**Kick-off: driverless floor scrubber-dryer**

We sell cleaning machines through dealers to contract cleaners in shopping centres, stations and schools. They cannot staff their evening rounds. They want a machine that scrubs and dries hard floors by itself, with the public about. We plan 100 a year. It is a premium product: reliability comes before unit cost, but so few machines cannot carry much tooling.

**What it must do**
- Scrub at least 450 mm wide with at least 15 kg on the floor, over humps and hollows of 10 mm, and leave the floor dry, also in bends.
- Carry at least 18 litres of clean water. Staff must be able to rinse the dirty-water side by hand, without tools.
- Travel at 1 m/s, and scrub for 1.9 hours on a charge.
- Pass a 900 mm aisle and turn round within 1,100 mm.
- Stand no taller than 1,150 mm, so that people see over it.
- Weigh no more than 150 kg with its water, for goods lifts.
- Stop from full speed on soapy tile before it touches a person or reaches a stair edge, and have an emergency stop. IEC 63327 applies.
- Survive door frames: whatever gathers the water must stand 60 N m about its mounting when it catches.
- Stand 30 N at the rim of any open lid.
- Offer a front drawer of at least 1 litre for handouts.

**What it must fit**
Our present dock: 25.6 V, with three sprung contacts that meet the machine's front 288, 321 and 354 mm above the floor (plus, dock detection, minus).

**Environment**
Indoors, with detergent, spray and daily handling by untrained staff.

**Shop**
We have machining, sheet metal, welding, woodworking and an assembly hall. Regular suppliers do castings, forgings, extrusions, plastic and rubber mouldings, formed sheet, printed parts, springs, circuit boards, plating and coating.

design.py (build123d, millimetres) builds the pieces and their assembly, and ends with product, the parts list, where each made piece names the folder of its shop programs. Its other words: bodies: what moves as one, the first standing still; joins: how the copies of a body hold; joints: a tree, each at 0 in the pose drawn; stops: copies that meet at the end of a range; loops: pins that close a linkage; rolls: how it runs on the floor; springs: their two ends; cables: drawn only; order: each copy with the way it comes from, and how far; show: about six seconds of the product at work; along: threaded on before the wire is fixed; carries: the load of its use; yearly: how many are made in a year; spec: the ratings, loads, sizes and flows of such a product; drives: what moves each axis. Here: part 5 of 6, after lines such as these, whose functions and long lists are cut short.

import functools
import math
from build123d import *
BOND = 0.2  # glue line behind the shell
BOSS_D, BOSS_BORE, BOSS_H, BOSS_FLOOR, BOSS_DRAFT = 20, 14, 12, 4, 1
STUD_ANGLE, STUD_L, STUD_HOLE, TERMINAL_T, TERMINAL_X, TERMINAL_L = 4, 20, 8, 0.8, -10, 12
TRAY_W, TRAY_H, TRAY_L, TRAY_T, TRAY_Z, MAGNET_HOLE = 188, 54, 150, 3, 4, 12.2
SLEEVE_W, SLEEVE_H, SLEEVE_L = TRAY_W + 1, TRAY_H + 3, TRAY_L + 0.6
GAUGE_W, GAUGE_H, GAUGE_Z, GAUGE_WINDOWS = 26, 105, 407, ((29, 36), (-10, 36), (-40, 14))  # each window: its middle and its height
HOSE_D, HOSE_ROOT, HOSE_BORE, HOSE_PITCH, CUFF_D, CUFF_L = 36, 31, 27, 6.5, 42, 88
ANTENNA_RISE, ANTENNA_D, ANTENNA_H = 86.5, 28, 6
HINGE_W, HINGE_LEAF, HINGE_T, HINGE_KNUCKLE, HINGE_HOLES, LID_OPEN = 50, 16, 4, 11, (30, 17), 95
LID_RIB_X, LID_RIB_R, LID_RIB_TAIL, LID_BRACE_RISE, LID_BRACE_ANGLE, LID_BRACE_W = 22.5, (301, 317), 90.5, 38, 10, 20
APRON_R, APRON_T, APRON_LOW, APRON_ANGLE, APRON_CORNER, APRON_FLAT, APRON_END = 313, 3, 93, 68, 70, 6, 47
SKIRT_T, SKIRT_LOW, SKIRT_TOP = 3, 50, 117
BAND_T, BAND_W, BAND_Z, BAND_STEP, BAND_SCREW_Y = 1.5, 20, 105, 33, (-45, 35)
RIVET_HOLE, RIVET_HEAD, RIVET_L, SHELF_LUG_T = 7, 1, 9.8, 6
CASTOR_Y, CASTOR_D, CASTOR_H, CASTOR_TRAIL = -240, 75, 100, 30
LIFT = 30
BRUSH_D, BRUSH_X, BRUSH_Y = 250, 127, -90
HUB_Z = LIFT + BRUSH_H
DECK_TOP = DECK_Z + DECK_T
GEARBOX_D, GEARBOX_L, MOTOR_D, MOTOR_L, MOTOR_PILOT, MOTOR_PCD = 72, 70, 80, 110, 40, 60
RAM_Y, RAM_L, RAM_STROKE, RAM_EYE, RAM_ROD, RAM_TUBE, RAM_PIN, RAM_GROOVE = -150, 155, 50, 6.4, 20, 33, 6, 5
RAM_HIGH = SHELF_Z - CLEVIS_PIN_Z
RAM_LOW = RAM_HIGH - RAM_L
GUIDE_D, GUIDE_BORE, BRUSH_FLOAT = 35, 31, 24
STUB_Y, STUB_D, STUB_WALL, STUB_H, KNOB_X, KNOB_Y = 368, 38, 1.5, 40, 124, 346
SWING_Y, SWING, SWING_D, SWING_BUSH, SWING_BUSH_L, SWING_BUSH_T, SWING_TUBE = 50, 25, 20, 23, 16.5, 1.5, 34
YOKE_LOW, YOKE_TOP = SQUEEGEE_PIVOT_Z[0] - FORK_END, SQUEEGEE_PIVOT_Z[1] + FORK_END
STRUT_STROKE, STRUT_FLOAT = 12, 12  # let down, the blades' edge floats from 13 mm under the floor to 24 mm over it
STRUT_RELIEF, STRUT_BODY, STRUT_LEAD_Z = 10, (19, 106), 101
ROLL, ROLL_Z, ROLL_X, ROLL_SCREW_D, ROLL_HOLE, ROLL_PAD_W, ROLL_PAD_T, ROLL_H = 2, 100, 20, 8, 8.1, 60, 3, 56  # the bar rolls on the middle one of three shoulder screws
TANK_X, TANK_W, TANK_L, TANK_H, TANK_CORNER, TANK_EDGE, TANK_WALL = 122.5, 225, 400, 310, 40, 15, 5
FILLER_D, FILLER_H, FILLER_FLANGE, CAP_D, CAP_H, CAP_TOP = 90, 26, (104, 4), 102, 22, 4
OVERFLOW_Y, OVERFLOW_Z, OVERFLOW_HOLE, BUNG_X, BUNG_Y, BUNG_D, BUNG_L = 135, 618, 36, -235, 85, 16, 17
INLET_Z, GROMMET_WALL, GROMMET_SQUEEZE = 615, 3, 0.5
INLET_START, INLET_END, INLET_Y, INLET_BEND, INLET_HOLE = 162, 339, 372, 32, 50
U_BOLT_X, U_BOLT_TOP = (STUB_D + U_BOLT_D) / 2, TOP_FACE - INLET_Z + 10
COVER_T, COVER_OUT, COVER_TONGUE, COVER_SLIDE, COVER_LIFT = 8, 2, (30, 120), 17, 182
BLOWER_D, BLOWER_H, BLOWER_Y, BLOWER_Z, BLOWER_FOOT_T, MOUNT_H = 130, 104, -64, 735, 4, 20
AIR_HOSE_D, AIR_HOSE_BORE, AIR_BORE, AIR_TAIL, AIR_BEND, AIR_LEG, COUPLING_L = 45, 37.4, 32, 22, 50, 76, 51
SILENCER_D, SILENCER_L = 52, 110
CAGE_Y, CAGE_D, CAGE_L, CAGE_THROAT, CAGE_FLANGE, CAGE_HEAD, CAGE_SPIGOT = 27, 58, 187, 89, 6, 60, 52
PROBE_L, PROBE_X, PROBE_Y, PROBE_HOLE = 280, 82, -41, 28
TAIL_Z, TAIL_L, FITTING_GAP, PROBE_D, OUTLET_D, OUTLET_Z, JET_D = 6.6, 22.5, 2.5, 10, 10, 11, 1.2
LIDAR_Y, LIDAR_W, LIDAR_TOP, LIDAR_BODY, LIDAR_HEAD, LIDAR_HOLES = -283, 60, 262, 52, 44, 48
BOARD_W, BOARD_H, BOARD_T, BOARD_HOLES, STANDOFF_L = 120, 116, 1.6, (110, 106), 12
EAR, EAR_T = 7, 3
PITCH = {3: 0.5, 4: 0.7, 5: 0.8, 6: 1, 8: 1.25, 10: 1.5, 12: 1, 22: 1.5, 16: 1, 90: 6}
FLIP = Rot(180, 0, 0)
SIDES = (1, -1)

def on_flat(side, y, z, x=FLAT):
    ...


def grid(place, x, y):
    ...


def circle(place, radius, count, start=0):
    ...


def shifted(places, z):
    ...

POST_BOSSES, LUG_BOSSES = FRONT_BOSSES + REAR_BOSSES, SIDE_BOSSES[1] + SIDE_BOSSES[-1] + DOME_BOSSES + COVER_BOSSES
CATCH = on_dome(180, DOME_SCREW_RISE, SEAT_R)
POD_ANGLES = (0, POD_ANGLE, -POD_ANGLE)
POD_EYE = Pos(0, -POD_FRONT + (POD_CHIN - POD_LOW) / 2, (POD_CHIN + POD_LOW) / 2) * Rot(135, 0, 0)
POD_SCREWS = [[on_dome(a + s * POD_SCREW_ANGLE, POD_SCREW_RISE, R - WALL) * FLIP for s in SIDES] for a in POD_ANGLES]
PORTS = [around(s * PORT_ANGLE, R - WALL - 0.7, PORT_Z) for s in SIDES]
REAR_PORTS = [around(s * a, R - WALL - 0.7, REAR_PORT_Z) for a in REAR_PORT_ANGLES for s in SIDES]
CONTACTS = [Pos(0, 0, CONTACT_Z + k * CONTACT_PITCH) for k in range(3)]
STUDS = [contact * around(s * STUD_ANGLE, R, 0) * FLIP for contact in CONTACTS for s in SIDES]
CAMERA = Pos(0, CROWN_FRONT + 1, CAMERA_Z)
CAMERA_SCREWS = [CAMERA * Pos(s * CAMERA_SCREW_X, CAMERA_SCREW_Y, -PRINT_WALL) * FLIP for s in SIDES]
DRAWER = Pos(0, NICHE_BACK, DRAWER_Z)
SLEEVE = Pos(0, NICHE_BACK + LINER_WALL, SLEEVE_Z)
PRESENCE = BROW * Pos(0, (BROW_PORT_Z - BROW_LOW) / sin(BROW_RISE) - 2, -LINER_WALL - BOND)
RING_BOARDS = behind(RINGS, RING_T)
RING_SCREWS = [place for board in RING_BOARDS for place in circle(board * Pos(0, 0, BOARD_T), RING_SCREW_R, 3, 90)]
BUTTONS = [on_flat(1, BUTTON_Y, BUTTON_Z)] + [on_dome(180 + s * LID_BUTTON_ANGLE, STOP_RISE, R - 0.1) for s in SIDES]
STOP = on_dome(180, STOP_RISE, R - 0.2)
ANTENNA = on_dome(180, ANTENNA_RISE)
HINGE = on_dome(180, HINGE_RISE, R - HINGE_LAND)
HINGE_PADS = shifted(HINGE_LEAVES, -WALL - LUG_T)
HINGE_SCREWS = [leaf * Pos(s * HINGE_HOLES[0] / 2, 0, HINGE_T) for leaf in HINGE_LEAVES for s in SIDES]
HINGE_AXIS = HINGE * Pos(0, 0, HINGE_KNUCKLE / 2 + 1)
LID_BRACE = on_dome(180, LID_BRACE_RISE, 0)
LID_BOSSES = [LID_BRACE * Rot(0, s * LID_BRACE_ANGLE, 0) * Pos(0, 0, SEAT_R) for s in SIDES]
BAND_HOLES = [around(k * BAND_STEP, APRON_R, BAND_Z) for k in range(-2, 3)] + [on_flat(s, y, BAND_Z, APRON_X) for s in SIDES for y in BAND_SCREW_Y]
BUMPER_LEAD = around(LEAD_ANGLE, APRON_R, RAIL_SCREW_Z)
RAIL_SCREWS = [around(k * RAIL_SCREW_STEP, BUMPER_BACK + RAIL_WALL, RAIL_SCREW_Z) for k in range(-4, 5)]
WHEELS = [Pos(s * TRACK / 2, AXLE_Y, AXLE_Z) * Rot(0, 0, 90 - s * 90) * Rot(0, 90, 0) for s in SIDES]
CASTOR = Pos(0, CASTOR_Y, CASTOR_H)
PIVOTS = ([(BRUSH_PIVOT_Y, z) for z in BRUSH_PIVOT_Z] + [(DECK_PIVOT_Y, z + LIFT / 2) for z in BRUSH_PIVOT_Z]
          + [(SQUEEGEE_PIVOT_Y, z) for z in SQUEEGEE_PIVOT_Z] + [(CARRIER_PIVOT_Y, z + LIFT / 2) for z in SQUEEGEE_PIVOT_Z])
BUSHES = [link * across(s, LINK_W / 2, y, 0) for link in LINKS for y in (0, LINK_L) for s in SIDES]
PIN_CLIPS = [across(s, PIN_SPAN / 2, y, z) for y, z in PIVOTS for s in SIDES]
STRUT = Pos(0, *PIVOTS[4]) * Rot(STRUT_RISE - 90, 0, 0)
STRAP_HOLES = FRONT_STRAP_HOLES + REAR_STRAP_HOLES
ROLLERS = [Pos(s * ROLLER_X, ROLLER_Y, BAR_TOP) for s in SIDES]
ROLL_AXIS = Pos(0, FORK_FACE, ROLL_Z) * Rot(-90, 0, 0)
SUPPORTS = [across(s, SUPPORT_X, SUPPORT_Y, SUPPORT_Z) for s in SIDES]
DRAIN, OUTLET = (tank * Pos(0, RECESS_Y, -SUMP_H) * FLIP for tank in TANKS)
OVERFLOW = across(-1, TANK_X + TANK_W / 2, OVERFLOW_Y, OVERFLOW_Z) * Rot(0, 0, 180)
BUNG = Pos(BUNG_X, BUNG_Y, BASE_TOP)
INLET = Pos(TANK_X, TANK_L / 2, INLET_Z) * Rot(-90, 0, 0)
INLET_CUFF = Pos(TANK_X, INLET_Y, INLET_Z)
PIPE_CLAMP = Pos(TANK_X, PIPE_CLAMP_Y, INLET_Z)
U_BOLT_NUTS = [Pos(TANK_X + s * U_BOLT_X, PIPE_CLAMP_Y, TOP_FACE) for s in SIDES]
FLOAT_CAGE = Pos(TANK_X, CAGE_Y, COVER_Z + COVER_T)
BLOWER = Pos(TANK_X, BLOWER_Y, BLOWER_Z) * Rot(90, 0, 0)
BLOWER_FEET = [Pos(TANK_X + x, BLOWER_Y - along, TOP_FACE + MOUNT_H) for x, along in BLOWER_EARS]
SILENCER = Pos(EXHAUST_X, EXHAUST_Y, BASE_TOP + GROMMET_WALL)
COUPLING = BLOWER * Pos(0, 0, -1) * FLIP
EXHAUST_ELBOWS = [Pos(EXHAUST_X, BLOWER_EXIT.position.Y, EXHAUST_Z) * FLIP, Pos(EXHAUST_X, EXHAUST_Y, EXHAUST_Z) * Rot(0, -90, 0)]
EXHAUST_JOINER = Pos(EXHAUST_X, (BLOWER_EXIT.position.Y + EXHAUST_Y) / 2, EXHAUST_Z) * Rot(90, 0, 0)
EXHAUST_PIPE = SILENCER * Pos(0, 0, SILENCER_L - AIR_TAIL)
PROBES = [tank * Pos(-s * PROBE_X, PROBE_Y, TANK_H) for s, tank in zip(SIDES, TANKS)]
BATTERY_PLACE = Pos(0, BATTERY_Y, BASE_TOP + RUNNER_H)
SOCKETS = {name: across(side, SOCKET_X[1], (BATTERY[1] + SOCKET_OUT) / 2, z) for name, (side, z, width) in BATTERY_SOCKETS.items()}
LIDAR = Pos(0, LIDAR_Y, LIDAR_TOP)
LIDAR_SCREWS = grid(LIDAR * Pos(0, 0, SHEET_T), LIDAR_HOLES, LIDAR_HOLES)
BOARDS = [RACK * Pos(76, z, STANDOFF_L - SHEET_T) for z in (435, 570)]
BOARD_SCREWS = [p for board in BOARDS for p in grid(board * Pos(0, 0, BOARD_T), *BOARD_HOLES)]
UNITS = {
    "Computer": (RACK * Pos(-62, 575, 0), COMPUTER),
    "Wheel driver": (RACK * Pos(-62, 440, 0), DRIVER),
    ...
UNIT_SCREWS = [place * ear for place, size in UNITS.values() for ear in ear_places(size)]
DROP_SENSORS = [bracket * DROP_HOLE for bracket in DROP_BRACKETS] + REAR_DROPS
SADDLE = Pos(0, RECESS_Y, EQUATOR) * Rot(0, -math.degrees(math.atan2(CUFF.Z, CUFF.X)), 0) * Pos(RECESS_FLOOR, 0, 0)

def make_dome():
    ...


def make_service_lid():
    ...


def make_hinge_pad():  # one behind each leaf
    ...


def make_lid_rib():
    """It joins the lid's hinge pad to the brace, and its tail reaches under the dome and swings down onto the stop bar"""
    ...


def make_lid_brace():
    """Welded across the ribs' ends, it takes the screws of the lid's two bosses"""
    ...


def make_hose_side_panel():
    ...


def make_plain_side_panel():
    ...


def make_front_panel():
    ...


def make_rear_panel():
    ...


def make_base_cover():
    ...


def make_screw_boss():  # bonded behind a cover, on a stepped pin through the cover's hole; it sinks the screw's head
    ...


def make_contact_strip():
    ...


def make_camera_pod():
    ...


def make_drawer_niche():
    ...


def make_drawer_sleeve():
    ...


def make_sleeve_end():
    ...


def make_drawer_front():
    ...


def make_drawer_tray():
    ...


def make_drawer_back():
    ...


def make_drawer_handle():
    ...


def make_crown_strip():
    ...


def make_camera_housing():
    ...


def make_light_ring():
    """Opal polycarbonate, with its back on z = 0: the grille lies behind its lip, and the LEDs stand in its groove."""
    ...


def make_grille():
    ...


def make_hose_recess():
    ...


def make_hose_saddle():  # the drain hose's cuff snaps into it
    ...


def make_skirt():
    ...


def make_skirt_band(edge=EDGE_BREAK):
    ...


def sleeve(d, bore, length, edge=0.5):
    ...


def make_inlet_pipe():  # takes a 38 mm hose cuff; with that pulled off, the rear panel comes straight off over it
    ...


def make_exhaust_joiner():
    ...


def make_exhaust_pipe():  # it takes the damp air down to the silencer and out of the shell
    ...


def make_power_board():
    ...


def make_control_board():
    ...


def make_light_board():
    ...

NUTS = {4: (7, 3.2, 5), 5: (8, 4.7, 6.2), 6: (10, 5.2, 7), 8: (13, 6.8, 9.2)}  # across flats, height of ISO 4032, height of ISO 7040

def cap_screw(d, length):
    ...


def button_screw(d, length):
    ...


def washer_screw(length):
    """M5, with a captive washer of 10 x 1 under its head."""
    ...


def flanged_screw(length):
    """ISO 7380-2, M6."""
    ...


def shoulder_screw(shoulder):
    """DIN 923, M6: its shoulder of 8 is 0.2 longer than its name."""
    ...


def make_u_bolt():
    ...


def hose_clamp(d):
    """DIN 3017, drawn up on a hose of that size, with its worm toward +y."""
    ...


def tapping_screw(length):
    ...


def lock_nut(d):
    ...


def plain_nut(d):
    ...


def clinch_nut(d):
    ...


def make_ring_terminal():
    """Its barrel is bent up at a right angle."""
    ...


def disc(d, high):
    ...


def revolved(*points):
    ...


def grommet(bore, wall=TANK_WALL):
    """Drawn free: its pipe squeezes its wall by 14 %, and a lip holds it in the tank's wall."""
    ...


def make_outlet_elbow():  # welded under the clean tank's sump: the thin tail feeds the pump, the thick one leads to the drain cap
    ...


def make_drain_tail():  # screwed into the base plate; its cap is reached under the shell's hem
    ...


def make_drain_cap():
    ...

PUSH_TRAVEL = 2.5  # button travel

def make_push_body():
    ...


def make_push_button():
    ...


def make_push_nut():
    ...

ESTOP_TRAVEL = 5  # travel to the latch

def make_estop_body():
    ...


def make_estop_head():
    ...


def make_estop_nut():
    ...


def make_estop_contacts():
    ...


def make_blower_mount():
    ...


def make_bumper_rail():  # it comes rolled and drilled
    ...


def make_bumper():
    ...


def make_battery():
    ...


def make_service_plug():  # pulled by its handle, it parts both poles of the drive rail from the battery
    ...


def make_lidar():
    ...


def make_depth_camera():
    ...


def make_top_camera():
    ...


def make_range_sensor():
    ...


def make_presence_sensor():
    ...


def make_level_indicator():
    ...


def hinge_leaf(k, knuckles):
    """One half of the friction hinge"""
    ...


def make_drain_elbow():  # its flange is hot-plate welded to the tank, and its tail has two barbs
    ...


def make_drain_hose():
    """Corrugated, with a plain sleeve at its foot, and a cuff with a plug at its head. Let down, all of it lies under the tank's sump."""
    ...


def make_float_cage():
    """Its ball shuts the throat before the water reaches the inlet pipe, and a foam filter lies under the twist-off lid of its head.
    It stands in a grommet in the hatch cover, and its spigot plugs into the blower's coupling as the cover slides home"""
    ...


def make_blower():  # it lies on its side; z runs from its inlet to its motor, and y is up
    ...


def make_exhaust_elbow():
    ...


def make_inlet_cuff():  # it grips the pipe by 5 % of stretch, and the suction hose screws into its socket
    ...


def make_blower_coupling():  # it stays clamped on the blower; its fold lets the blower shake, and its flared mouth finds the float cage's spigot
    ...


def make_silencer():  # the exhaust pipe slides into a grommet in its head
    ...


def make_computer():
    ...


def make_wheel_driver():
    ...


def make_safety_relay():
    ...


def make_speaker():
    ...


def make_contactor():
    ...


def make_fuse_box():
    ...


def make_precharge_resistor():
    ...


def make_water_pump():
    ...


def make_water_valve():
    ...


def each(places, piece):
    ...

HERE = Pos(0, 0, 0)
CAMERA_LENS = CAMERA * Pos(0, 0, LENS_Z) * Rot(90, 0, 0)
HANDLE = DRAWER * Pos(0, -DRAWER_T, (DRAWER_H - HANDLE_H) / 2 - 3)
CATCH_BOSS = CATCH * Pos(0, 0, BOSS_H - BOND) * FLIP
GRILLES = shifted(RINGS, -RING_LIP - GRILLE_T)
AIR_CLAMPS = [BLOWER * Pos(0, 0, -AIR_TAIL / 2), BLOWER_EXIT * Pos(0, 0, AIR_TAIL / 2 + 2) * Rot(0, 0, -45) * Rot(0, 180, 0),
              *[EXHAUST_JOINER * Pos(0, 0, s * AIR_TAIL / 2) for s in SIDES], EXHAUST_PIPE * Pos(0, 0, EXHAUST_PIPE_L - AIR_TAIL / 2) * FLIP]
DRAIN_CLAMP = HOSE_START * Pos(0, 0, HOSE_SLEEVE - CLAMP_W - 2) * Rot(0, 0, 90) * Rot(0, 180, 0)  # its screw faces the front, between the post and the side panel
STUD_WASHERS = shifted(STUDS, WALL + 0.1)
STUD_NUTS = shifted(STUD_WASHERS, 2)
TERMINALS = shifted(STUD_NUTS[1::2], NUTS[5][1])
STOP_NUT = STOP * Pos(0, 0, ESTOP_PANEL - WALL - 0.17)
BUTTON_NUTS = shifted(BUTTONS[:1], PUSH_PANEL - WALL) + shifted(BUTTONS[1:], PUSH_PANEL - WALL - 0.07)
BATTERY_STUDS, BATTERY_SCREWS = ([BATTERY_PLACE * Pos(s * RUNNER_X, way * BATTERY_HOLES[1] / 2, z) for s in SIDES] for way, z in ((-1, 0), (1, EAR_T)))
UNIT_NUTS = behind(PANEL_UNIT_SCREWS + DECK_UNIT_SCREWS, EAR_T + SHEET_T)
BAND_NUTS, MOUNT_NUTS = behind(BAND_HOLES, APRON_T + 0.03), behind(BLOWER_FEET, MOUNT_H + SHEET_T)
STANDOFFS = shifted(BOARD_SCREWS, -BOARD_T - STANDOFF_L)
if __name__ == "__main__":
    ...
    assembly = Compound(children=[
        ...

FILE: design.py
        *each(PROBES, revolved((0, -PROBE_L), (4, -PROBE_L), (4, -14), (PROBE_D / 2, -11), (PROBE_D / 2, 3), (11, 3), (11, 22), (4, 26), (0, 26))),  # Level probe
        FLOAT_CAGE * grommet(CAGE_D, COVER_T),  # Cage grommet-1
        FLOAT_CAGE * make_float_cage(),  # Float cage-1
        COUPLING * make_blower_coupling(),  # Blower coupling-1
        *each(shifted(BLOWER_FEET, -MOUNT_H), make_blower_mount()),  # Blower mount
        *each(MOUNT_NUTS, clinch_nut(6)),  # Mount nut
        BLOWER * make_blower(),  # Blower-1
        *each(shifted(BLOWER_FEET, BLOWER_FOOT_T), cap_screw(6, 10)),  # Blower screw
        *each(EXHAUST_ELBOWS, make_exhaust_elbow()),  # Exhaust elbow
        EXHAUST_JOINER * Pos(0, 0, -AIR_TAIL) * make_exhaust_joiner(),  # Exhaust joiner-1
        EXHAUST_PIPE * make_exhaust_pipe(),  # Exhaust pipe-1
        *each(AIR_CLAMPS, hose_clamp(AIR_HOSE_D)),  # Air hose clamp
        SILENCER * make_silencer(),  # Silencer-1
        *each([SILENCER * Pos(0, 0, z) for z in (-GROMMET_WALL, SILENCER_L)], grommet(STUB_D)),  # Silencer grommet
        INLET * grommet(STUB_D),  # Inlet grommet-1
        INLET * Pos(0, 0, INLET_START - TANK_L / 2) * make_inlet_pipe(),  # Inlet pipe-1
        INLET_CUFF * make_inlet_cuff(),  # Inlet cuff-1
        PIPE_CLAMP * make_u_bolt(),  # U-bolt-1
        *each(U_BOLT_NUTS, lock_nut(6)),  # U-bolt nut
        OUTLET * make_outlet_elbow(),  # Outlet elbow-1
        BUNG * make_drain_tail(),  # Drain tail-1
        BUNG * Pos(0, 0, -BUNG_L) * make_drain_cap(),  # Drain cap-1
        *each([DRAIN, OVERFLOW], make_drain_elbow()),  # Drain elbow
        HERE * make_drain_hose(),  # Drain hose-1
        DRAIN_CLAMP * hose_clamp(HOSE_D),  # Drain hose clamp-1
        UNITS["Water pump"][0] * make_water_pump(),  # Water pump-1
        UNITS["Water valve"][0] * make_water_valve(),  # Water valve-1
        # Electrics
        BATTERY_PLACE * make_battery(),  # Battery-1
        BATTERY_PLACE * SOCKETS["load"] * make_service_plug(),  # Service plug-1
        *each(BATTERY_STUDS, shoulder_screw(EAR_T)),  # Battery stud
        *each([UNITS[f"{k} contactor"][0] for k in ("First", "Second")], make_contactor()),  # Contactor
        UNITS["Fuse box"][0] * make_fuse_box(),  # Fuse box-1
        UNITS["Precharge resistor"][0] * make_precharge_resistor(),  # Precharge resistor-1
        UNITS["Computer"][0] * make_computer(),  # Computer-1
        UNITS["Wheel driver"][0] * make_wheel_driver(),  # Wheel driver-1
        UNITS["Safety relay"][0] * make_safety_relay(),  # Safety relay-1
        UNITS["Speaker"][0] * make_speaker(),  # Speaker-1
        *each(UNIT_SCREWS + LIDAR_SCREWS, cap_screw(4, 8)),  # Unit screw
        *each(UNIT_NUTS, clinch_nut(4)),  # Unit nut
        BOARDS[0] * make_power_board(),  # Power board-1
        BOARDS[1] * make_control_board(),  # Control board-1
        *each(STANDOFFS, sleeve(4.2, 3, STANDOFF_L, 0)),  # Standoff
        *each(BOARD_SCREWS, cap_screw(3, 6)),  # Board screw
        LIDAR * make_lidar(),  # Lidar-1
        *each(DROP_SENSORS, revolved((0, -16), (6, -16), (6, 0), (8.5, 0), (8.5, 4), (6, 4), (6, 18), (0, 18))),  # Drop sensor
        # Skirt and bumper
        HERE * make_skirt(),  # Skirt-1
        HERE * make_skirt_band(),  # Skirt band-1
        *each(shifted(BAND_HOLES, SKIRT_T + BAND_T), flanged_screw(12)),  # Band screw
        *each(BAND_NUTS, clinch_nut(6)),  # Band nut
        BUMPER_LEAD * Pos(0, 0, -APRON_T) * FLIP * revolved((2.1, 1.5), (5, 1.5), (5, 0), (3.5, 0), (3.5, -APRON_T), (4.5, -APRON_T), (3.5, -APRON_T - 1.5), (2.1, -APRON_T - 1.5)),  # Lead grommet-1
        HERE * make_bumper_rail(),  # Bumper rail-1
        *each(RAIL_SCREWS, button_screw(4, 8)),  # Rail screw
        HERE * make_bumper(),  # Bumper-1
        # Shell
        HERE * make_dome(),  # Dome-1
        HERE * make_service_lid(),  # Service lid-1
        HERE * make_hose_side_panel(),  # Hose side panel-1
        HERE * make_plain_side_panel(),  # Plain side panel-1
        HERE * make_front_panel(),  # Front panel-1
        HERE * make_rear_panel(),  # Rear panel-1
        HERE * make_base_cover(),  # Base cover-1
        *each(POST_BOSSES + LUG_BOSSES + [CATCH_BOSS] + LID_BOSSES, make_screw_boss()),  # Screw boss
        *each(shifted(POST_BOSSES, BOSS_FLOOR), washer_screw(16)),  # Panel screw
        *each(shifted(LUG_BOSSES + LID_BOSSES, BOSS_FLOOR), washer_screw(12)),  # Cover screw
        CATCH * disc(12, BOSS_H - BOND - BOSS_FLOOR),  # Lid magnet-1
        HINGE * hinge_leaf(0, [(-17, 16), (17, 16)]),  # Hinge base-1
        HINGE * hinge_leaf(1, [(0, 17.6)]),  # Hinge leaf-1
        *each(HINGE_SCREWS, cap_screw(4, 12)),  # Hinge screw
        *each(HINGE_PADS, make_hinge_pad()),  # Hinge pad
        *each([Pos(s * LID_RIB_X, 0, 0) for s in SIDES], make_lid_rib()),  # Lid rib
        LID_BRACE * make_lid_brace(),  # Lid brace-1
        *each(CONTACTS, make_contact_strip()),  # Contact strip
        *each(STUDS, revolved((0, 0), (3.25, 0), (3.25, 1), (2.5, 1), (2.5, STUD_L), (0, STUD_L))),  # Contact stud
        *each(STUD_WASHERS, sleeve(15, 5.3, 2, 0)),  # Contact washer
        *each(STUD_NUTS, plain_nut(5)),  # Contact nut
        *each(TERMINALS, make_ring_terminal()),  # Ring terminal
        *each([nut * Pos(0, 0, NUTS[5][1] + k % 2 * TERMINAL_T) for k, nut in enumerate(STUD_NUTS)], lock_nut(5)),  # Contact lock nut
        *each(PORTS, make_range_sensor()),  # Range sensor
        *each(REAR_PORTS, make_range_sensor()),  # Rear sensor
        *each([Rot(0, 0, a) for a in POD_ANGLES], make_camera_pod()),  # Camera pod
        *each([Rot(0, 0, a) * POD_EYE for a in POD_ANGLES], make_depth_camera()),  # Depth camera
        *each([p for pod in POD_SCREWS for p in pod], tapping_screw(13)),  # Pod screw
        HERE * make_drawer_niche(),  # Drawer niche-1
        SLEEVE * make_drawer_sleeve(),  # Drawer sleeve-1
        SLEEVE * Pos(0, SLEEVE_L, 0) * make_sleeve_end(),  # Sleeve end-1
        PRESENCE * make_presence_sensor(),  # Presence sensor-1
        DRAWER * make_drawer_front(),  # Drawer front-1
        DRAWER * make_drawer_tray(),  # Drawer tray-1
        DRAWER * make_drawer_back(),  # Drawer back-1
        HANDLE * make_drawer_handle(),  # Drawer handle-1
        HERE * make_crown_strip(),  # Crown strip-1
        CAMERA * make_camera_housing(),  # Camera housing-1
        CAMERA_LENS * make_top_camera(),  # Top camera-1
        CAMERA_LENS * Pos(0, 0, 4) * disc(12, 2),  # Top camera lens-1
        *each(RING_SCREWS + CAMERA_SCREWS, tapping_screw(9.5)),  # Tapping screw
        *each(RING_BOARDS, make_light_ring()),  # Light ring
        *each(GRILLES, make_grille()),  # Grille
        *each(RING_BOARDS, make_light_board()),  # Light board
        on_flat(1, 0, GAUGE_Z) * make_level_indicator(),  # Level indicator-1
        HERE * make_hose_recess(),  # Hose recess-1
        SADDLE * make_hose_saddle(),  # Hose saddle-1
        *each(BUTTONS, make_push_body()),  # Button body
        *each(BUTTONS, make_push_button()),  # Push button
        *each(BUTTON_NUTS, make_push_nut()),  # Button nut
        STOP * make_estop_body(),  # Stop body-1
        STOP * make_estop_head(),  # Stop head-1
        STOP_NUT * make_estop_nut(),  # Stop nut-1
        STOP * make_estop_contacts(),  # Stop contacts-1
        ANTENNA * revolved((0, -8), (3.8, -8), (3.8, 0), (ANTENNA_D / 2, 0), (ANTENNA_D / 2, ANTENNA_H - 3), (ANTENNA_D / 2 - 3, ANTENNA_H), (0, ANTENNA_H)),  # Antenna-1
    ])


# ---------------------------------------------------------------- Product
def copies(piece, *numbers):
    return [f"{piece}-{k}" for k in numbers or [1]]


def run(piece, first, last):
    return copies(piece, *range(first, last + 1))


def ones(*pieces):
    return [f"{piece}-1" for piece in pieces]


def point(place):
    return [round(v, 3) for v in place.position]


def outward(place, way=(0, 0, 1)):
    return [round(v, 5) for v in (place * Pos(*way)).position - place.position]


def made(material, finish, *names):
    return {name: {"folder": name.lower().replace(" ", "_"), "material": material, "finish": finish} for name in names}


def bought(name, finish, grams, material, *threads):
    return {"bought": name, "finish": finish, "grams": grams, "material": material, **({"threads": list(threads)} if threads else {})}


def standard(name, finish="stainless steel"):
    return {"bought": name, "finish": finish}


def thread(male, d, start, end, place=HERE):
    return {"male": male, "d": d, "pitch": PITCH[d], "from": point(place * Pos(0, 0, start)), "to": point(place * Pos(0, 0, end))}


def joined(how, host, *guests):
    return [[guest, host, how] for guest in guests]


def put(names, way, travel=80):
    return {"put": names if isinstance(names, list) else [names], "from": list(way), "travel": travel}


def fit(piece, places, first=1, travel=30, way=(0, 0, 1)):
    """Copies from the first on, each along its own axis; those that come from one side go in together."""
    ways = {}
    for k, place in enumerate(places, first):
        ways.setdefault(tuple(v + 0.0 for v in outward(place, way)), []).append(f"{piece}-{k}")
    return [put(names, side, travel) for side, names in ways.items()]


def aside(name, first, steps, way, travel):
    """Built on the bench, then put in as one."""
    return [{"group": name, "steps": [{"put": first if isinstance(first, list) else [first]}, *steps]}, put("@" + name, way, travel)]


def hinge(name, on, moves, at, axis, **more):
    return {"name": name, "type": "hinge", "on": on, "moves": moves, "at": list(at), "axis": list(axis), **more}


def slide(name, on, moves, at, axis, span, **more):
    return {**hinge(name, on, moves, at, axis, **more), "type": "slide", "range": span}


UP, DOWN, FRONT, BACK, RIGHT, LEFT = (0, 0, 1), (0, 0, -1), (0, -1, 0), (0, 1, 0), (1, 0, 0), (-1, 0, 0)
SILVER, BLACK_STEEL, BLACK = "#8d8f94 paint", "black paint", "black plastic"
HUB_MOTOR = "hub servo motor 165 mm, 24 V 250 W, 8 N m, with 1024-line encoder and spring brake, IP54"
CASTOR_UNIT = "swivel castor, top plate 77 x 67, 75 x 25 polyurethane, 75 kg"
GEAR_MOTOR = "planetary gear motor 80 mm, 24 V 150 W, 18:1, 167 rpm, 7 N m, sealed output"
RAM_UNIT = "electric linear actuator 24 V, 500 N, 10 mm/s, stroke 50, self-locking, with end switches"
STRUT_UNIT = "inline electric linear actuator 24 V, 500 N, 3.2 mm/s, stroke 12, self-locking, with end switches; push only, its eye runs free for 12 mm; slotted rear eye"
BRUSH_UNIT = "disc scrubbing brush 250 mm, nylon bristles, rubber gimbal, three tapered drive studs and steel catch plate"
HINGE_UNIT = "torque hinge 50 x 50, 4 N m"
STOP_UNIT = "emergency stop button 22 mm, 40 mm head, twist release, 2 NC"
BUTTON_UNIT = "panel push button 16 mm, momentary, flush, 3 A"
SUPPORT_UNIT = "wheel 50 x 18, polyurethane, plain bore, with axle sleeve for M6"
CAMERA_UNIT = "USB camera module 5 V 1 W with M12 lens"

PIECES = {
    **made("mild steel S235", BLACK_STEEL, "Base plate", "Apron", "Bumper carrier", "Castor riser", "Post", "Post cap", "Shelf lug", "Side lug", "Cover lug", "Side bracket", "Slot floor", "Slot wall",
           "Battery runner", "Frame tower", "Shelf", "Top deck", "Mast", "Lidar bracket", "Swing stop", "Sensor bracket", "Wheel arch", "Arch cheek", "Spill rim", "Pipe saddle",
           "Bumper backing", "Tank wedge", "Hatch rim", "Cover hook", "Cover pillar", "Hinge arm", "Hinge pad", "Lid stop", "Lid rib", "Lid brace", "Tip leg"),
    **made("mild steel S235", "zinc steel", "Wheel cap", "Strut stirrup"),
    **made("stainless steel 304", "stainless steel", "Lift link", "Brush plate", "Deck tower", "Swing tube", "Squeegee fork", "Squeegee carrier", "Skirt band", "Inlet pipe", "Basket wall", "Basket end",
           "Basket top", "Spring guide", "Brush spring", "Roll bracket", "Relief spring", "Exhaust joiner", "Exhaust pipe"),
    **made("stainless steel 304", BLACK_STEEL, "Squeegee top", "Front wall", "Rear wall", "Front strap", "Rear strap", "Suction stub", "Support lug"),
    **made("stainless steel 303", "stainless steel", "Link pin", "Ram pin", "Slide pin", "Swing post"),
    **made("aluminium 6061-T6", "aluminium", "Wheel block", "Brush hub"),
    **made("aluminium 6063-T6", "aluminium", "Ram clevis"),
    **made("aluminium 5052-H32", "aluminium", "Electronics panel"),
    **made("aluminium 5052-H32", SILVER, "Grille"),
    **made("brass C260", "nickel", "Contact strip"),
    **made("ABS", SILVER, "Dome", "Service lid", "Hose side panel", "Plain side panel", "Front panel", "Rear panel", "Drawer niche"),
    **made("ABS", BLACK, "Base cover", "Screw boss", "Hose recess", "Hose saddle", "Hatch cover"),
    **made("ABS", "grey plastic", "Drawer sleeve", "Sleeve end"),
    **made("PA12", SILVER, "Camera pod", "Camera housing"),
    **made("PA12", BLACK, "Crown strip"),
    **made("acrylic", "clear", "Drawer front", "Drawer tray", "Drawer back", "Drawer handle"),
    **made("PC", "#19d7ff plastic", "Light ring"),
    **made("acetal (POM)", "#2f62b0 plastic", "Guard roller"),
    **made("acetal (POM)", BLACK, "Strut spacer", "Ram slider", "Roll pad"),
    **made("HDPE", "grey plastic", "Recovery tank"),
    **made("HDPE", "white plastic", "Clean tank"),
    **made("rubber NBR", "black rubber", "Skirt", "Front blade", "Rear blade"),
    **made("foam", "black foam", "Tank pad", "Neck seal", "Hatch seal", "Cover gasket"),
    **made("FR4", "green", "Power board", "Control board", "Light board"),
    "Frame screw": standard("ISO4762 M5x10"), "Support screw": standard("ISO4762 M6x35"), "Block dowel": standard("ISO2338 6x16"),
    "Cover screw": bought("socket cap screw M5 x 12 with captive washer, ISO 10644", "blackened steel", 3.7, "steel", thread(True, 5, 0, -11)),
    "Panel screw": bought("socket cap screw M5 x 16 with captive washer, ISO 10644", "blackened steel", 4.2, "steel", thread(True, 5, 0, -15)),
    "Band screw": bought("flanged button head screw ISO 7380-2 M6 x 12, A2", "stainless steel", 4.3, "stainless steel", thread(True, 6, 0, -12)),
    "Roll screw": bought("slotted shoulder screw DIN 923 M6 x 8, A2", "stainless steel", 8, "stainless steel", thread(True, 6, 0, -9)),
    "Battery stud": bought("slotted shoulder screw DIN 923 M6 x 3, A2", "stainless steel", 6, "stainless steel", thread(True, 6, 0, -9)),
    "Clevis screw": standard("ISO4762 M6x16"), "Bracket screw": standard("ISO4762 M6x10"),
    "Block screw": standard("ISO4762 M8x20"), "Wheel cap screw": standard("ISO4762 M8x30"), "Castor screw": standard("ISO7380 M8x20"),
    "Motor screw": standard("ISO4762 M5x12"), "Basket screw": standard("ISO4762 M5x20"), "Hub screw": standard("ISO4762 M6x25"), "Post screw": standard("ISO4762 M10x20"),
    "Swing screw": standard("ISO7380 M8x16"), "Strap screw": standard("ISO7380 M4x10"), "Blower screw": standard("ISO4762 M6x10"),
    "Unit screw": standard("ISO4762 M4x8"), "Board screw": standard("ISO4762 M3x6"), "Hinge screw": standard("ISO4762 M4x12"), "Rail screw": standard("ISO7380 M4x8"),
    "Pod screw": standard("TAPPING 2.9x13"), "Tapping screw": standard("TAPPING 2.9x9.5"), "Standoff": standard("STANDOFF M3x12"),
    "Roller nut": standard("ISO7040 M6"), "Clevis nut": standard("ISO7040 M6"), "Support nut": standard("ISO7040 M6"), "U-bolt nut": standard("ISO7040 M6"),
    "Contact lock nut": standard("ISO7040 M5"),

    "Contact nut": standard("ISO4032 M5", "brass"), "Knob nut": standard("ISO4032 M6"), "Castor nut": standard("ISO4032 M8", "steel"),
    "Unit nut": standard("CLINCH M4"), "Frame nut": standard("CLINCH M5"), "Band nut": standard("CLINCH M6"), "Mount nut": standard("CLINCH M6"),
    "Rivet nut": bought("blind rivet nut M5, flat head, sheet 0.5-3, steel", "zinc steel", 2, "zinc steel", thread(False, 5, 5.5 - RIVET_L, -RIVET_L)) | {"set": True},
    "Link clip": standard("DIN6799 8"), "Ram clip": standard("DIN6799 5"), "Magnet": standard("MAGNET 12x3", "nickel"), "Lid magnet": standard("MAGNET 12x8", "nickel"),
    "Filler neck": bought("weld-on tank filler neck, 80 bore, thread 90 x 6, HDPE", "white plastic", 42, "HDPE", thread(True, FILLER_D, FILLER_FLANGE[1], FILLER_H)),
    "Filler cap": bought("vented screw cap with liner, thread 90 x 6", "#2f62b0 plastic", 55, "PP", thread(False, FILLER_D, 0, CAP_TOP - CAP_H)),
    "Cover handle": bought("bridge handle, holes 94 apart, for M5", BLACK, 35, "PA6"),
    "Relief collar": bought("one-piece clamp collar 32 x 54 x 15 with its screw, aluminium", "aluminium", 62, "aluminium"),
    "Hub washer": bought("mudguard washer 6.4 x 24 x 2, A2", "stainless steel", 6.5, "stainless steel"),
    "Swing washer": bought("mudguard washer 8.4 x 30 x 2.5, A2", "stainless steel", 13, "stainless steel"),
    "Contact washer": bought("heavy washer DIN 7349 5.3 x 15 x 2, A2", "stainless steel", 2.4, "stainless steel"),
    "Ring terminal": bought("crimp ring terminal M5, bent 90 degrees, tinned copper", "nickel", 2.5, "copper"),
    "Contact stud": bought("weld stud M5 x 20, ISO 13918 PT, brass", "brass", 3.2, "brass C260", thread(True, 5, 2, STUD_L)),
    "Roller screw": bought("shoulder screw 8 x 20, M6, ISO 7379, A2", "stainless steel", 15, "stainless steel", thread(True, 6, -2.6, -11)),
    "Star knob": bought("star knob 32, M6x16 stud, DIN 6336", BLACK, 16, "pa6, glass-filled, with a steel stud", thread(True, 6, 0, -16)),
    "Hub key": bought("parallel key DIN 6885 A 5 x 5 x 12", "steel", 2.2, "steel C45"),
    "Link bush": bought("flanged plain bush 10 x 12 x 7, flange 18, plastic", "dark grey plastic", 0.55, "filled pa6 with solid lubricant"),
    "Swing bush": bought("flanged plain bush 20 x 23 x 16.5, flange 30, plastic", "dark grey plastic", 3, "filled pa6 with solid lubricant"),
    "Swing buffer": bought("push-on rubber end cap for 16 mm bar, 45 deep", "black rubber", 7, "rubber EPDM"),
    "Tip foot": bought("push-on plastic foot for 25 mm square tube, 25 deep", BLACK, 8, "HDPE"),
    "Cable bushing": bought("snap bushing for a 34 mm hole, 28 mm bore, 5 mm plate", BLACK, 4, "PA6"),
    "Blower mount": bought("rubber buffer mount 20 x 20 M6, stud 8 mm and tapped hole", "black rubber", 18, "rubber between steel plates", thread(True, 6, 0, -8), thread(False, 6, MOUNT_H, MOUNT_H - 7)),
    "Wheel stator": bought(HUB_MOTOR, "steel", 2100, "steel"), "Wheel rotor": bought(HUB_MOTOR, BLACK_STEEL, 1400, "aluminium"), "Tyre": bought(HUB_MOTOR, "black rubber", 400, "rubber"),
    "Castor plate": bought(CASTOR_UNIT, "zinc steel", 153, "zinc steel"), "Castor fork": bought(CASTOR_UNIT, "zinc steel", 194, "zinc steel"), "Castor wheel": bought(CASTOR_UNIT, "dark grey plastic", 87, "polyurethane"),
    "Brush motor": bought(GEAR_MOTOR, BLACK_STEEL, 3300, "steel", *[thread(False, 5, 0, -11, p) for p in circle(FLIP, MOTOR_PCD / 2, 4, 45)]),
    "Brush shaft": bought(GEAR_MOTOR, "steel", 130, "stainless steel", thread(False, 6, HUB_Z + 1 - DECK_TOP, HUB_Z + 17 - DECK_TOP)),
    "Brush centre": bought(BRUSH_UNIT, BLACK, 110, "PP with a steel plate"), "Brush gimbal": bought(BRUSH_UNIT, "black rubber", 18, "rubber NBR"),
    "Brush back": bought(BRUSH_UNIT, BLACK, 430, "PP"), "Bristles": bought(BRUSH_UNIT, "#d9d6cf plastic", 260, "nylon bristles"),
    "Support wheel": bought(SUPPORT_UNIT, "dark grey plastic", 40, "polyurethane"), "Support sleeve": bought(SUPPORT_UNIT, "stainless steel", 16, "stainless steel"),
    "Ram housing": bought(RAM_UNIT, "aluminium", 770, "aluminium"), "Ram rod": bought(RAM_UNIT, "aluminium", 110, "hard-anodised aluminium"),
    "Strut housing": bought(STRUT_UNIT, "aluminium", 290, "aluminium"), "Strut rod": bought(STRUT_UNIT, "chrome", 35, "stainless steel"),
    "Strut eye": bought(STRUT_UNIT, "brass", 35, "phosphor bronze"),
    "Water elbow": bought("elbow hose barb fitting M10x1 with 1.2 mm jet, hose 6 mm, brass", "brass", 17.9, "brass", thread(True, 10, 0, -8) | {"pitch": 1, "taper": "1:16"}),
    "Water tee": bought("tee hose barb fitting M10x1 with 1.2 mm jet, hose 6 mm, brass", "brass", 20, "brass", thread(True, 10, 0, -8) | {"pitch": 1}),
    "Level probe": bought("push-in capacitive level probe 10 x 280 mm, 5 V", BLACK, 70, "PP"),
    "Probe grommet": bought("tank pipe grommet 10 mm, EPDM", "black rubber", 2, "rubber EPDM"),
    "Float cage": bought("ball float shut-off cage 58 x 187 with foam air filter and 38 mm side spigot", BLACK, 140, "PP"),
    "Blower": bought("brushless wet-vacuum bypass blower 24 V 300 W, 12 kPa, with driver", "aluminium", 1900, "aluminium"),
    "Silencer": bought("foam-lined inline silencer for 38 mm pipe", BLACK, 100, "PP"),
    "Blower coupling": bought("moulded bellows coupling, 38 mm bore, EPDM", "black rubber", 30, "rubber EPDM"),
    "Exhaust elbow": bought("moulded hose elbow 90 degrees, 38 mm bore, legs 76, EPDM", "black rubber", 75, "rubber EPDM"),
    "Inlet cuff": bought("moulded push-on cuff 90 degrees for 38 mm suction hose, EPDM", "black rubber", 62, "rubber EPDM"),
    "Air hose clamp": bought("worm drive hose clamp DIN 3017, 32-50 x 9, stainless", "stainless steel", 19, "stainless steel"),
    "Drain hose clamp": bought("worm drive hose clamp DIN 3017, 25-40 x 9, stainless", "stainless steel", 17, "stainless steel"),
    "U-bolt": bought("U-bolt M6 for 38 mm pipe, long legs, A2", "stainless steel", 43, "stainless steel", *[thread(True, 6, U_BOLT_TOP, U_BOLT_TOP - 30, Pos(s * U_BOLT_X, 0)) for s in SIDES]),
    "Inlet grommet": bought("tank pipe grommet 38 mm, EPDM", "black rubber", 8, "rubber EPDM"), "Silencer grommet": bought("tank pipe grommet 38 mm, EPDM", "black rubber", 8, "rubber EPDM"),
    "Cage grommet": bought("tank pipe grommet 58 mm, EPDM", "black rubber", 12, "rubber EPDM"), "Outlet elbow": bought("weld-on tank outlet with 6 and 10 mm hose tails, HDPE", BLACK, 6, "HDPE"),
    "Drain tail": bought("bulkhead hose tail M16x1, for 10 mm hose, brass", "brass", 38, "brass", thread(True, 16, 0, -BUNG_L)),
    "Drain cap": bought("blanking cap M16x1 with seal, brass", "brass", 26, "brass", thread(False, 16, 0, 10)),
    "Lead grommet": bought("open cable grommet 4 x 7, for 3 mm sheet", "black rubber", 0.4, "rubber EPDM"),
    "Drain elbow": bought("weld-on tank elbow with barbed tail for 27 mm hose, HDPE", BLACK, 32, "HDPE"),
    "Drain hose": bought("corrugated drain hose 27 mm bore with cuff and plug", "black rubber", 200, "TPE") | {"flexible": True},
    "Water pump": bought("diaphragm dosing pump 24 V 15 W, 0.1 to 0.5 L/min", BLACK, 520, "PP"),
    "Water valve": bought("solenoid water valve 2/2, 24 V 5 W, closed at rest, with strainer", "#2f62b0 plastic", 170, "PA6"),
    "Battery": bought("LiFePO4 battery pack 25.6 V 60 Ah, with protection circuit, thermistor, 100 A fuse, 7.5 A fused auxiliary outlet, on/off input, CAN and switched charge port", "#24467a paint", 15500, "steel"),
    "Service plug": bought("two-pole battery plug 120 A with handle, for 16 mm2", "red plastic", 85, "PC"),
    "Contactor": bought("sealed DC contactor 150 A, coil 24 V, with mirror contact and terminal boots", BLACK, 380, "PBT"),
    "Fuse box": bought("sealed three-way MIDI fuse box 150 A with minus bar, fuses 60, 30 and 20 A", BLACK, 190, "PA6"),
    "Precharge resistor": bought("aluminium-clad resistor 10 ohm 25 W", "aluminium", 20, "aluminium"),
    "Computer": bought("fanless navigation computer 12 V 30 W, with 4G and Wi-Fi", "dark grey paint", 950, "aluminium"),
    "Wheel driver": bought("dual hub servo driver 24 V, 2 x 15 A, 30 A peak, CAN, with safe torque off, brake outputs and a brake release input", BLACK_STEEL, 430, "aluminium"),
    "Safety relay": bought("two-channel safety controller 24 V, cased, with stop, switch-edge, field, drop, rear sensor and contactor feedback inputs, speed monitor and CAN", BLACK, 420, "PA6"),
    "Speaker": bought("boxed loudspeaker 8 ohm 5 W", BLACK, 190, "ABS"),
    "Lidar": bought("2D safety lidar 270 degrees, 12 V 4 W, with switched field sets, two field outputs and Ethernet, IP65", "#232326 plastic", 260, "aluminium", *[thread(False, 4, 0, -8, p) for p in grid(HERE, LIDAR_HOLES, LIDAR_HOLES)]),
    "Drop sensor": bought("laser time-of-flight drop sensor M12x1, 24 V 0.5 W, range 1 m, on while it sees the floor", "nickel", 20, "brass", thread(True, 12, 0, -16)),
    "Bumper": bought("rubber safety switch edge 24 x 26 with clip foot, curved, with end caps; it switches after 2 mm", "black rubber", 440, "rubber EPDM"),
    "Bumper rail": bought("aluminium C-rail 20 x 6 for a safety switch edge, rolled", "aluminium", 110, "aluminium"),
    "Hinge base": bought(HINGE_UNIT, BLACK_STEEL, 55, "zinc"), "Hinge leaf": bought(HINGE_UNIT, BLACK_STEEL, 40, "zinc"),
    "Range sensor": bought("twin ultrasonic range sensor 5 V", "dark grey plastic", 14, "ABS"),
    "Rear sensor": bought("twin ultrasonic guard sensor 24 V 0.7 W, lobe 110 x 40 degrees, self-testing, on while its field is clear", "dark grey plastic", 18, "ABS"),
    "Depth camera": bought("USB depth camera module 5 V 2 W", "#1c1418 plastic", 22, "glass and aluminium"),
    "Presence sensor": bought("infrared presence sensor and microphone module 5 V", BLACK, 10, "ABS"),
    "Top camera": bought(CAMERA_UNIT, "grey plastic", 30, "aluminium"), "Top camera lens": bought(CAMERA_UNIT, "#14141f plastic", 1, "glass"),
    "Level indicator": bought("LED bar level indicator 5 V", "#4a4a50 plastic", 45, "PC"),
    "Button body": bought(BUTTON_UNIT, "blackened steel", 13.7, "stainless steel 304", thread(True, 16, 0, -15)), "Push button": bought(BUTTON_UNIT, "blackened steel", 2.3, "stainless steel 304"),
    "Button nut": bought(BUTTON_UNIT, "nickel", 2.4, "nickel brass", thread(False, 16, -2, -5)),
    "Stop body": bought(STOP_UNIT, "yellow plastic", 14, "pa6", thread(True, 22, -0.5, -13)), "Stop head": bought(STOP_UNIT, "red plastic", 14, "pa6"),
    "Stop nut": bought(STOP_UNIT, "grey plastic", 4, "pa6", thread(False, 22, -2, -8)), "Stop contacts": bought(STOP_UNIT, "grey plastic", 28, "pa6"),
    "Antenna": bought("adhesive puck antenna, 4G and Wi-Fi", "light grey plastic", 15, "ASA"),
}


def pinned(*numbers):
    return [name for k in numbers for name in (f"Link pin-{k}", f"Link clip-{2 * k - 1}", f"Link clip-{2 * k}")]


def link_set(k):
    return [f"Lift link-{k}", *run("Link bush", 4 * k - 3, 4 * k)]


BRUSH_PARTS = ("Brush centre", "Brush gimbal", "Brush back", "Bristles")


def brush_set(k):
    return [f"{piece}-{k}" for piece in ("Brush shaft", "Hub key", "Brush hub", "Hub washer", "Hub screw", *BRUSH_PARTS)] + run("Magnet", 3 * k - 2, 3 * k)


BODIES = {
    "frame": ["Base plate-1"],
    "left wheel": ["Wheel rotor-1", "Tyre-1"], "right wheel": ["Wheel rotor-2", "Tyre-2"],
    "castor fork": ["Castor fork-1"], "castor wheel": ["Castor wheel-1"],
    "lower brush link": link_set(1), "upper brush link": link_set(2), "ram": ["Ram housing-1"], "ram rod": ["Ram rod-1"],
    "brush deck": ones("Brush plate", "Deck tower", "Spring guide", "Brush spring", "Water elbow", "Water tee") + run("Brush motor", 1, 2) + run("Motor screw", 1, 8) + pinned(3, 4),
    "ram slider": ones("Ram slider", "Slide pin") + run("Ram clip", 1, 2),
    "left brush": brush_set(1), "right brush": brush_set(2),
    "yoke": ones("Swing tube", "Squeegee fork") + run("Swing bush", 1, 2) + pinned(5, 6),
    "lower squeegee link": link_set(3), "upper squeegee link": link_set(4),
    "strut stirrup": ones("Strut stirrup", "Relief spring"), "strut": ones("Strut housing", "Relief collar"), "strut rod": ["Strut rod-1"], "strut eye": ["Strut eye-1"],
    "squeegee head": ["Squeegee fork-2", "Roll pad-1"] + run("Roll screw", 1, 3) + run("Strut spacer", 1, 2) + pinned(7, 8),
    "squeegee": ones("Roll bracket", "Squeegee carrier", "Squeegee top", "Front wall", "Rear wall", "Front blade", "Rear blade", "Front strap", "Rear strap", "Suction stub") + run("Bracket screw", 7, 10) + run("Strap screw", 1, len(STRAP_HOLES))
    + [name for piece in ("Knob nut", "Roller screw", "Roller nut", "Star knob", "Support lug", "Support sleeve", "Support screw", "Support nut") for name in run(piece, 1, 2)],
    "left support wheel": ["Support wheel-1"], "right support wheel": ["Support wheel-2"],
    "left roller": ["Guard roller-1"], "right roller": ["Guard roller-2"],
    "power button": ["Push button-1"], "reset button": ["Push button-2"], "release button": ["Push button-3"], "stop button": ["Stop head-1"],
    "drawer": ones("Drawer front", "Drawer tray", "Drawer back", "Drawer handle") + ["Magnet-7"],
    "lid": ones("Service lid", "Hinge leaf", "Lid magnet", "Stop body", "Stop nut", "Stop contacts", "Lid brace") + run("Screw boss", 22, 24) + run("Button body", 2, 3) + run("Button nut", 2, 3)
    + run("Hinge screw", 3, 4) + ["Hinge pad-2"] + run("Lid rib", 1, 2) + run("Cover screw", 14, 15),
}

JOINS = [
    # Screws in metal without a lock nut go in with medium thread locker (those of the covers with a nylon patch, which spares the ABS), and the water fittings with thread sealant.
    # MIG fillet welds on the frame, TIG on the stainless pieces, capacitor-discharge welds on the studs
    *joined("weld", "Base plate-1", *ones("Apron", "Castor riser", "Frame tower"), *run("Post", 1, 4), *run("Cover lug", 1, 2), *run("Side bracket", 1, 2), *run("Battery runner", 1, 2), *run("Swing stop", 1, 2), *run("Tip leg", 1, 2)),
    *[[f"Tip leg-{k}", f"Post-{k}", "weld"] for k in (3, 4)], *[[f"Tip foot-{k}", f"Tip leg-{k}", "press"] for k in range(1, 5)],
    *joined("weld", "Bumper carrier-1", "Apron-1", "Bumper backing-1"), *joined("weld", "Castor riser-1", *run("Castor nut", 1, 4)), *joined("weld", "Slot wall-1", *run("Sensor bracket", 1, 4)),
    *[join for k in (1, 2) for join in joined("weld", f"Wheel arch-{k}", "Base plate-1", *run("Arch cheek", 2 * k - 1, 2 * k))],
    *[join for k in range(1, 5) for join in joined("weld", f"Post-{k}", f"Post cap-{k}", f"Shelf lug-{k}", f"Side lug-{k}")],
    *[[f"Slot floor-{k}", f"{piece}-{k}", "weld"] for k in (1, 2) for piece in ("Post", "Cover lug")], *joined("weld", "Slot wall-1", *run("Slot floor", 1, 2)),
    *joined("weld", "Mast-1", "Top deck-1", "Post cap-5"), *joined("weld", "Top deck-1", *ones("Pipe saddle", "Spill rim", "Hatch rim", "Cover pillar"), *run("Cover hook", 1, 2)),
    *joined("weld", "Shelf-1", *run("Tank wedge", 1, 2)),
    *joined("weld", "Hinge arm-1", *ones("Mast", "Hinge pad", "Lid stop")), *[join for k in (1, 2) for join in joined("weld", f"Lid rib-{k}", "Hinge pad-2", "Lid brace-1")],
    *joined("weld", "Brush plate-1", "Deck tower-1", "Spring guide-1"), *joined("weld", "Squeegee fork-1", "Swing tube-1"),
    *joined("weld", "Squeegee top-1", *ones("Front wall", "Rear wall", "Suction stub"), *run("Knob nut", 1, 2), *run("Support lug", 1, 2)),
    *[join for k in range(1, 4) for join in joined("weld", f"Contact strip-{k}", *run("Contact stud", 2 * k - 1, 2 * k))],
    *[join for k in range(1, 5) for join in joined("press", *link_set(k))],
    *joined("press", "Swing tube-1", *run("Swing bush", 1, 2)), *[[f"Swing buffer-{k}", f"Swing stop-{k}", "press"] for k in (1, 2)],
    *joined("press", "Electronics panel-1", *run("Standoff", 1, 8), *run("Unit nut", 1, 4), *run("Frame nut", 3, 4)), *joined("press", "Shelf-1", *run("Frame nut", 1, 2)),
    *joined("press", "Top deck-1", *run("Unit nut", 5, 10), *run("Frame nut", 5, 6), *run("Mount nut", 1, 3)), *joined("press", "Apron-1", *run("Band nut", 1, 9)),
    *[join for k in range(1, 5) for join in joined("stake", f"Post-{k}", *run("Rivet nut", 2 * k - 1, 2 * k))], *joined("snap", "Base plate-1", *run("Cable bushing", 1, 3)),
    *[join for k in range(1, 9) for join in joined("snap", *pinned(k))],
    *joined("snap", "Slide pin-1", *run("Ram clip", 1, 2)), *joined("snap", "Ram pin-1", *run("Ram clip", 3, 4)),
    *[join for k in (1, 2) for join in joined("press", f"Wheel block-{k}", *run("Block dowel", 2 * k - 1, 2 * k))],
    *[join for k in (1, 2) for join in joined("glue", f"Brush hub-{k}", *run("Magnet", 3 * k - 2, 3 * k)) + joined("magnet", f"Brush centre-{k}", *run("Magnet", 3 * k - 2, 3 * k))],
    *joined("weld", "Recovery tank-1", "Drain elbow-1"), *joined("weld", "Clean tank-1", "Drain elbow-2", "Outlet elbow-1", "Filler neck-1"),  # hot-plate welds
    *joined("press", "Recovery tank-1", *ones("Inlet grommet", "Probe grommet")), *joined("press", "Clean tank-1", "Probe grommet-2"), *joined("press", "Hatch cover-1", "Cage grommet-1"),
    *[[f"Level probe-{k}", f"Probe grommet-{k}", "press"] for k in (1, 2)],
    *joined("press", "Inlet pipe-1", "Inlet grommet-1", "Inlet cuff-1"), *joined("snap", "Apron-1", "Lead grommet-1"), *joined("press", "Battery-1", "Service plug-1"),
    *joined("press", "Float cage-1", "Cage grommet-1", "Blower coupling-1"), *joined("press", "Blower-1", "Blower coupling-1", "Exhaust elbow-1"),
    *joined("press", "Exhaust joiner-1", *run("Exhaust elbow", 1, 2)), *joined("press", "Exhaust pipe-1", "Exhaust elbow-2", "Silencer grommet-2"),
    *joined("press", "Silencer-1", *run("Silencer grommet", 1, 2)), *joined("press", "Base plate-1", "Silencer grommet-1"),
    *joined("clamp", "Blower coupling-1", "Air hose clamp-1"), *[join for k in (1, 2) for join in joined("clamp", f"Exhaust elbow-{k}", *run("Air hose clamp", 2 * k, 2 * k + 1))],
    *joined("clamp", "Strut housing-1", "Relief collar-1"), *joined("snap", "Bumper rail-1", "Bumper-1"),
    *joined("press", "Drain elbow-1", "Drain hose-1"), *joined("clamp", "Drain hose-1", "Drain hose clamp-1"), *joined("snap", "Hose saddle-1", "Drain hose-1"),
    *joined("weld", "Basket wall-1", "Basket end-1", "Basket top-1"),
    *joined("glue", "Top deck-1", *run("Tank pad", 1, 2), *ones("Neck seal", "Hatch seal")), *joined("glue", "Hatch cover-1", "Cover gasket-1"),  # self-adhesive
    # Methacrylate adhesive behind the covers, solvent cement on the drawer
    *joined("glue", "Front panel-1", *run("Screw boss", 1, 4), *run("Range sensor", 1, 2)), *joined("glue", "Rear panel-1", *run("Screw boss", 5, 8), *run("Rear sensor", 1, 2)),
    *joined("glue", "Hose side panel-1", *run("Screw boss", 9, 12), "Rear sensor-3", *ones("Light ring", "Level indicator", "Hose recess")), *joined("glue", "Hose recess-1", "Hose saddle-1"),
    *joined("glue", "Plain side panel-1", *run("Screw boss", 13, 16), "Rear sensor-4", "Light ring-2"),
    *joined("glue", "Dome-1", *run("Screw boss", 17, 19), *ones("Drawer niche", "Crown strip", "Antenna")), *joined("glue", "Base cover-1", *run("Screw boss", 20, 21)),
    *joined("glue", "Service lid-1", *run("Screw boss", 22, 24)), *joined("glue", "Screw boss-22", "Lid magnet-1"),
    *[[f"Grille-{k}", f"Light ring-{k}", "glue"] for k in (1, 2)], *[[f"Depth camera-{k}", f"Camera pod-{k}", "glue"] for k in (1, 2, 3)],
    *joined("glue", "Drawer niche-1", "Presence sensor-1", "Drawer sleeve-1"), *joined("glue", "Sleeve end-1", "Drawer sleeve-1", "Magnet-8"),
    *joined("glue", "Top camera-1", "Camera housing-1", "Top camera lens-1"),  # the lens comes cemented in its barrel
    *joined("glue", "Drawer front-1", "Drawer tray-1", "Drawer handle-1"), *joined("glue", "Drawer back-1", "Drawer tray-1", "Magnet-7"),
]

JOINTS = [
    hinge("left wheel", "frame", "left wheel", point(WHEELS[0]), RIGHT), hinge("right wheel", "frame", "right wheel", point(WHEELS[1]), RIGHT),
    hinge("castor swivel", "frame", "castor fork", point(CASTOR), UP), hinge("castor wheel", "castor fork", "castor wheel", (0, CASTOR_Y + CASTOR_TRAIL, CASTOR_D / 2), RIGHT),
    hinge("lower brush link", "frame", "lower brush link", (0, *PIVOTS[0]), RIGHT), hinge("upper brush link", "frame", "upper brush link", (0, *PIVOTS[1]), RIGHT),
    hinge("deck pivot", "lower brush link", "brush deck", (0, *PIVOTS[2]), RIGHT),
    hinge("ram pivot", "frame", "ram", (0, RAM_Y, RAM_HIGH), RIGHT), slide("brush lift", "ram", "ram rod", (0, RAM_Y, RAM_LOW), DOWN, [0, RAM_STROKE]),  # past 30 mm it loads the spring
    slide("brush float", "brush deck", "ram slider", (0, RAM_Y, RAM_LOW), DOWN, [0, BRUSH_FLOAT], after={"brush lift": LIFT}),
    hinge("left brush", "brush deck", "left brush", (BRUSH_X, BRUSH_Y, DECK_TOP), UP), hinge("right brush", "brush deck", "right brush", (-BRUSH_X, BRUSH_Y, DECK_TOP), UP),
    hinge("squeegee swing", "frame", "yoke", (0, SWING_Y, YOKE_TOP), UP, range=[-SWING, SWING]),
    hinge("lower squeegee link", "yoke", "lower squeegee link", (0, *PIVOTS[4]), RIGHT), hinge("upper squeegee link", "yoke", "upper squeegee link", (0, *PIVOTS[5]), RIGHT),
    hinge("carrier pivot", "lower squeegee link", "squeegee head", (0, *PIVOTS[6]), RIGHT),
    hinge("squeegee roll", "squeegee head", "squeegee", point(ROLL_AXIS), BACK, range=[-ROLL, ROLL]),
    hinge("strut pivot", "yoke", "strut stirrup", (0, *PIVOTS[4]), RIGHT),
    slide("strut relief", "strut stirrup", "strut", (0, *PIVOTS[4]), outward(STRUT, DOWN), [0, STRUT_RELIEF], after={"squeegee lift": 0, "squeegee float": 0}),
    slide("squeegee lift", "strut", "strut rod", (0, *PIVOTS[7]), outward(STRUT, DOWN), [0, STRUT_STROKE], after={"strut relief": 0}),
    slide("squeegee float", "strut rod", "strut eye", (0, *PIVOTS[7]), outward(STRUT), [0, STRUT_FLOAT], after={"squeegee lift": STRUT_STROKE, "strut relief": 0}, holds_by="load"),  # the floor moves it
    *[hinge(f"{side} support wheel", "squeegee", f"{side} support wheel", point(place), RIGHT) for side, place in zip(("left", "right"), SUPPORTS)],
    hinge("left roller", "squeegee", "left roller", point(ROLLERS[0]), UP), hinge("right roller", "squeegee", "right roller", point(ROLLERS[1]), UP),
    slide("power button", "frame", "power button", point(BUTTONS[0]), outward(BUTTONS[0], DOWN), [0, PUSH_TRAVEL]),
    slide("drawer", "frame", "drawer", point(DRAWER), FRONT, [0, TRAY_L - 20], comes_out=True),
    hinge("lid", "frame", "lid", point(HINGE_AXIS), RIGHT, range=[0, LID_OPEN], holds_by=["Hinge base-1", "Hinge leaf-1"]),
    *[slide(name, "lid", name, point(place), outward(place, DOWN), [0, travel])
      for name, place, travel in (("reset button", BUTTONS[1], PUSH_TRAVEL), ("release button", BUTTONS[2], PUSH_TRAVEL), ("stop button", STOP, ESTOP_TRAVEL))],
]


def pin_steps(k):
    return [put(f"Link pin-{k}", RIGHT, 90), *fit("Link clip", PIN_CLIPS[2 * k - 2:2 * k], 2 * k - 1, 12, LEFT)]


def link_steps(k, way, travel):
    return aside(f"link {k}", f"Lift link-{k}", fit("Link bush", BUSHES[4 * k - 4:4 * k], 4 * k - 3, 10), way, travel)


def boss_steps(places, first):
    return fit("Screw boss", places, first, 20, DOWN)


def pod_steps(k):
    turn = Rot(0, 0, POD_ANGLES[k - 1])
    return [put(f"Camera pod-{k}", (FRONT, RIGHT, LEFT)[k - 1], 30), *fit("Depth camera", [turn * POD_EYE], k, 20), *fit("Pod screw", POD_SCREWS[k - 1], 2 * k - 1)]
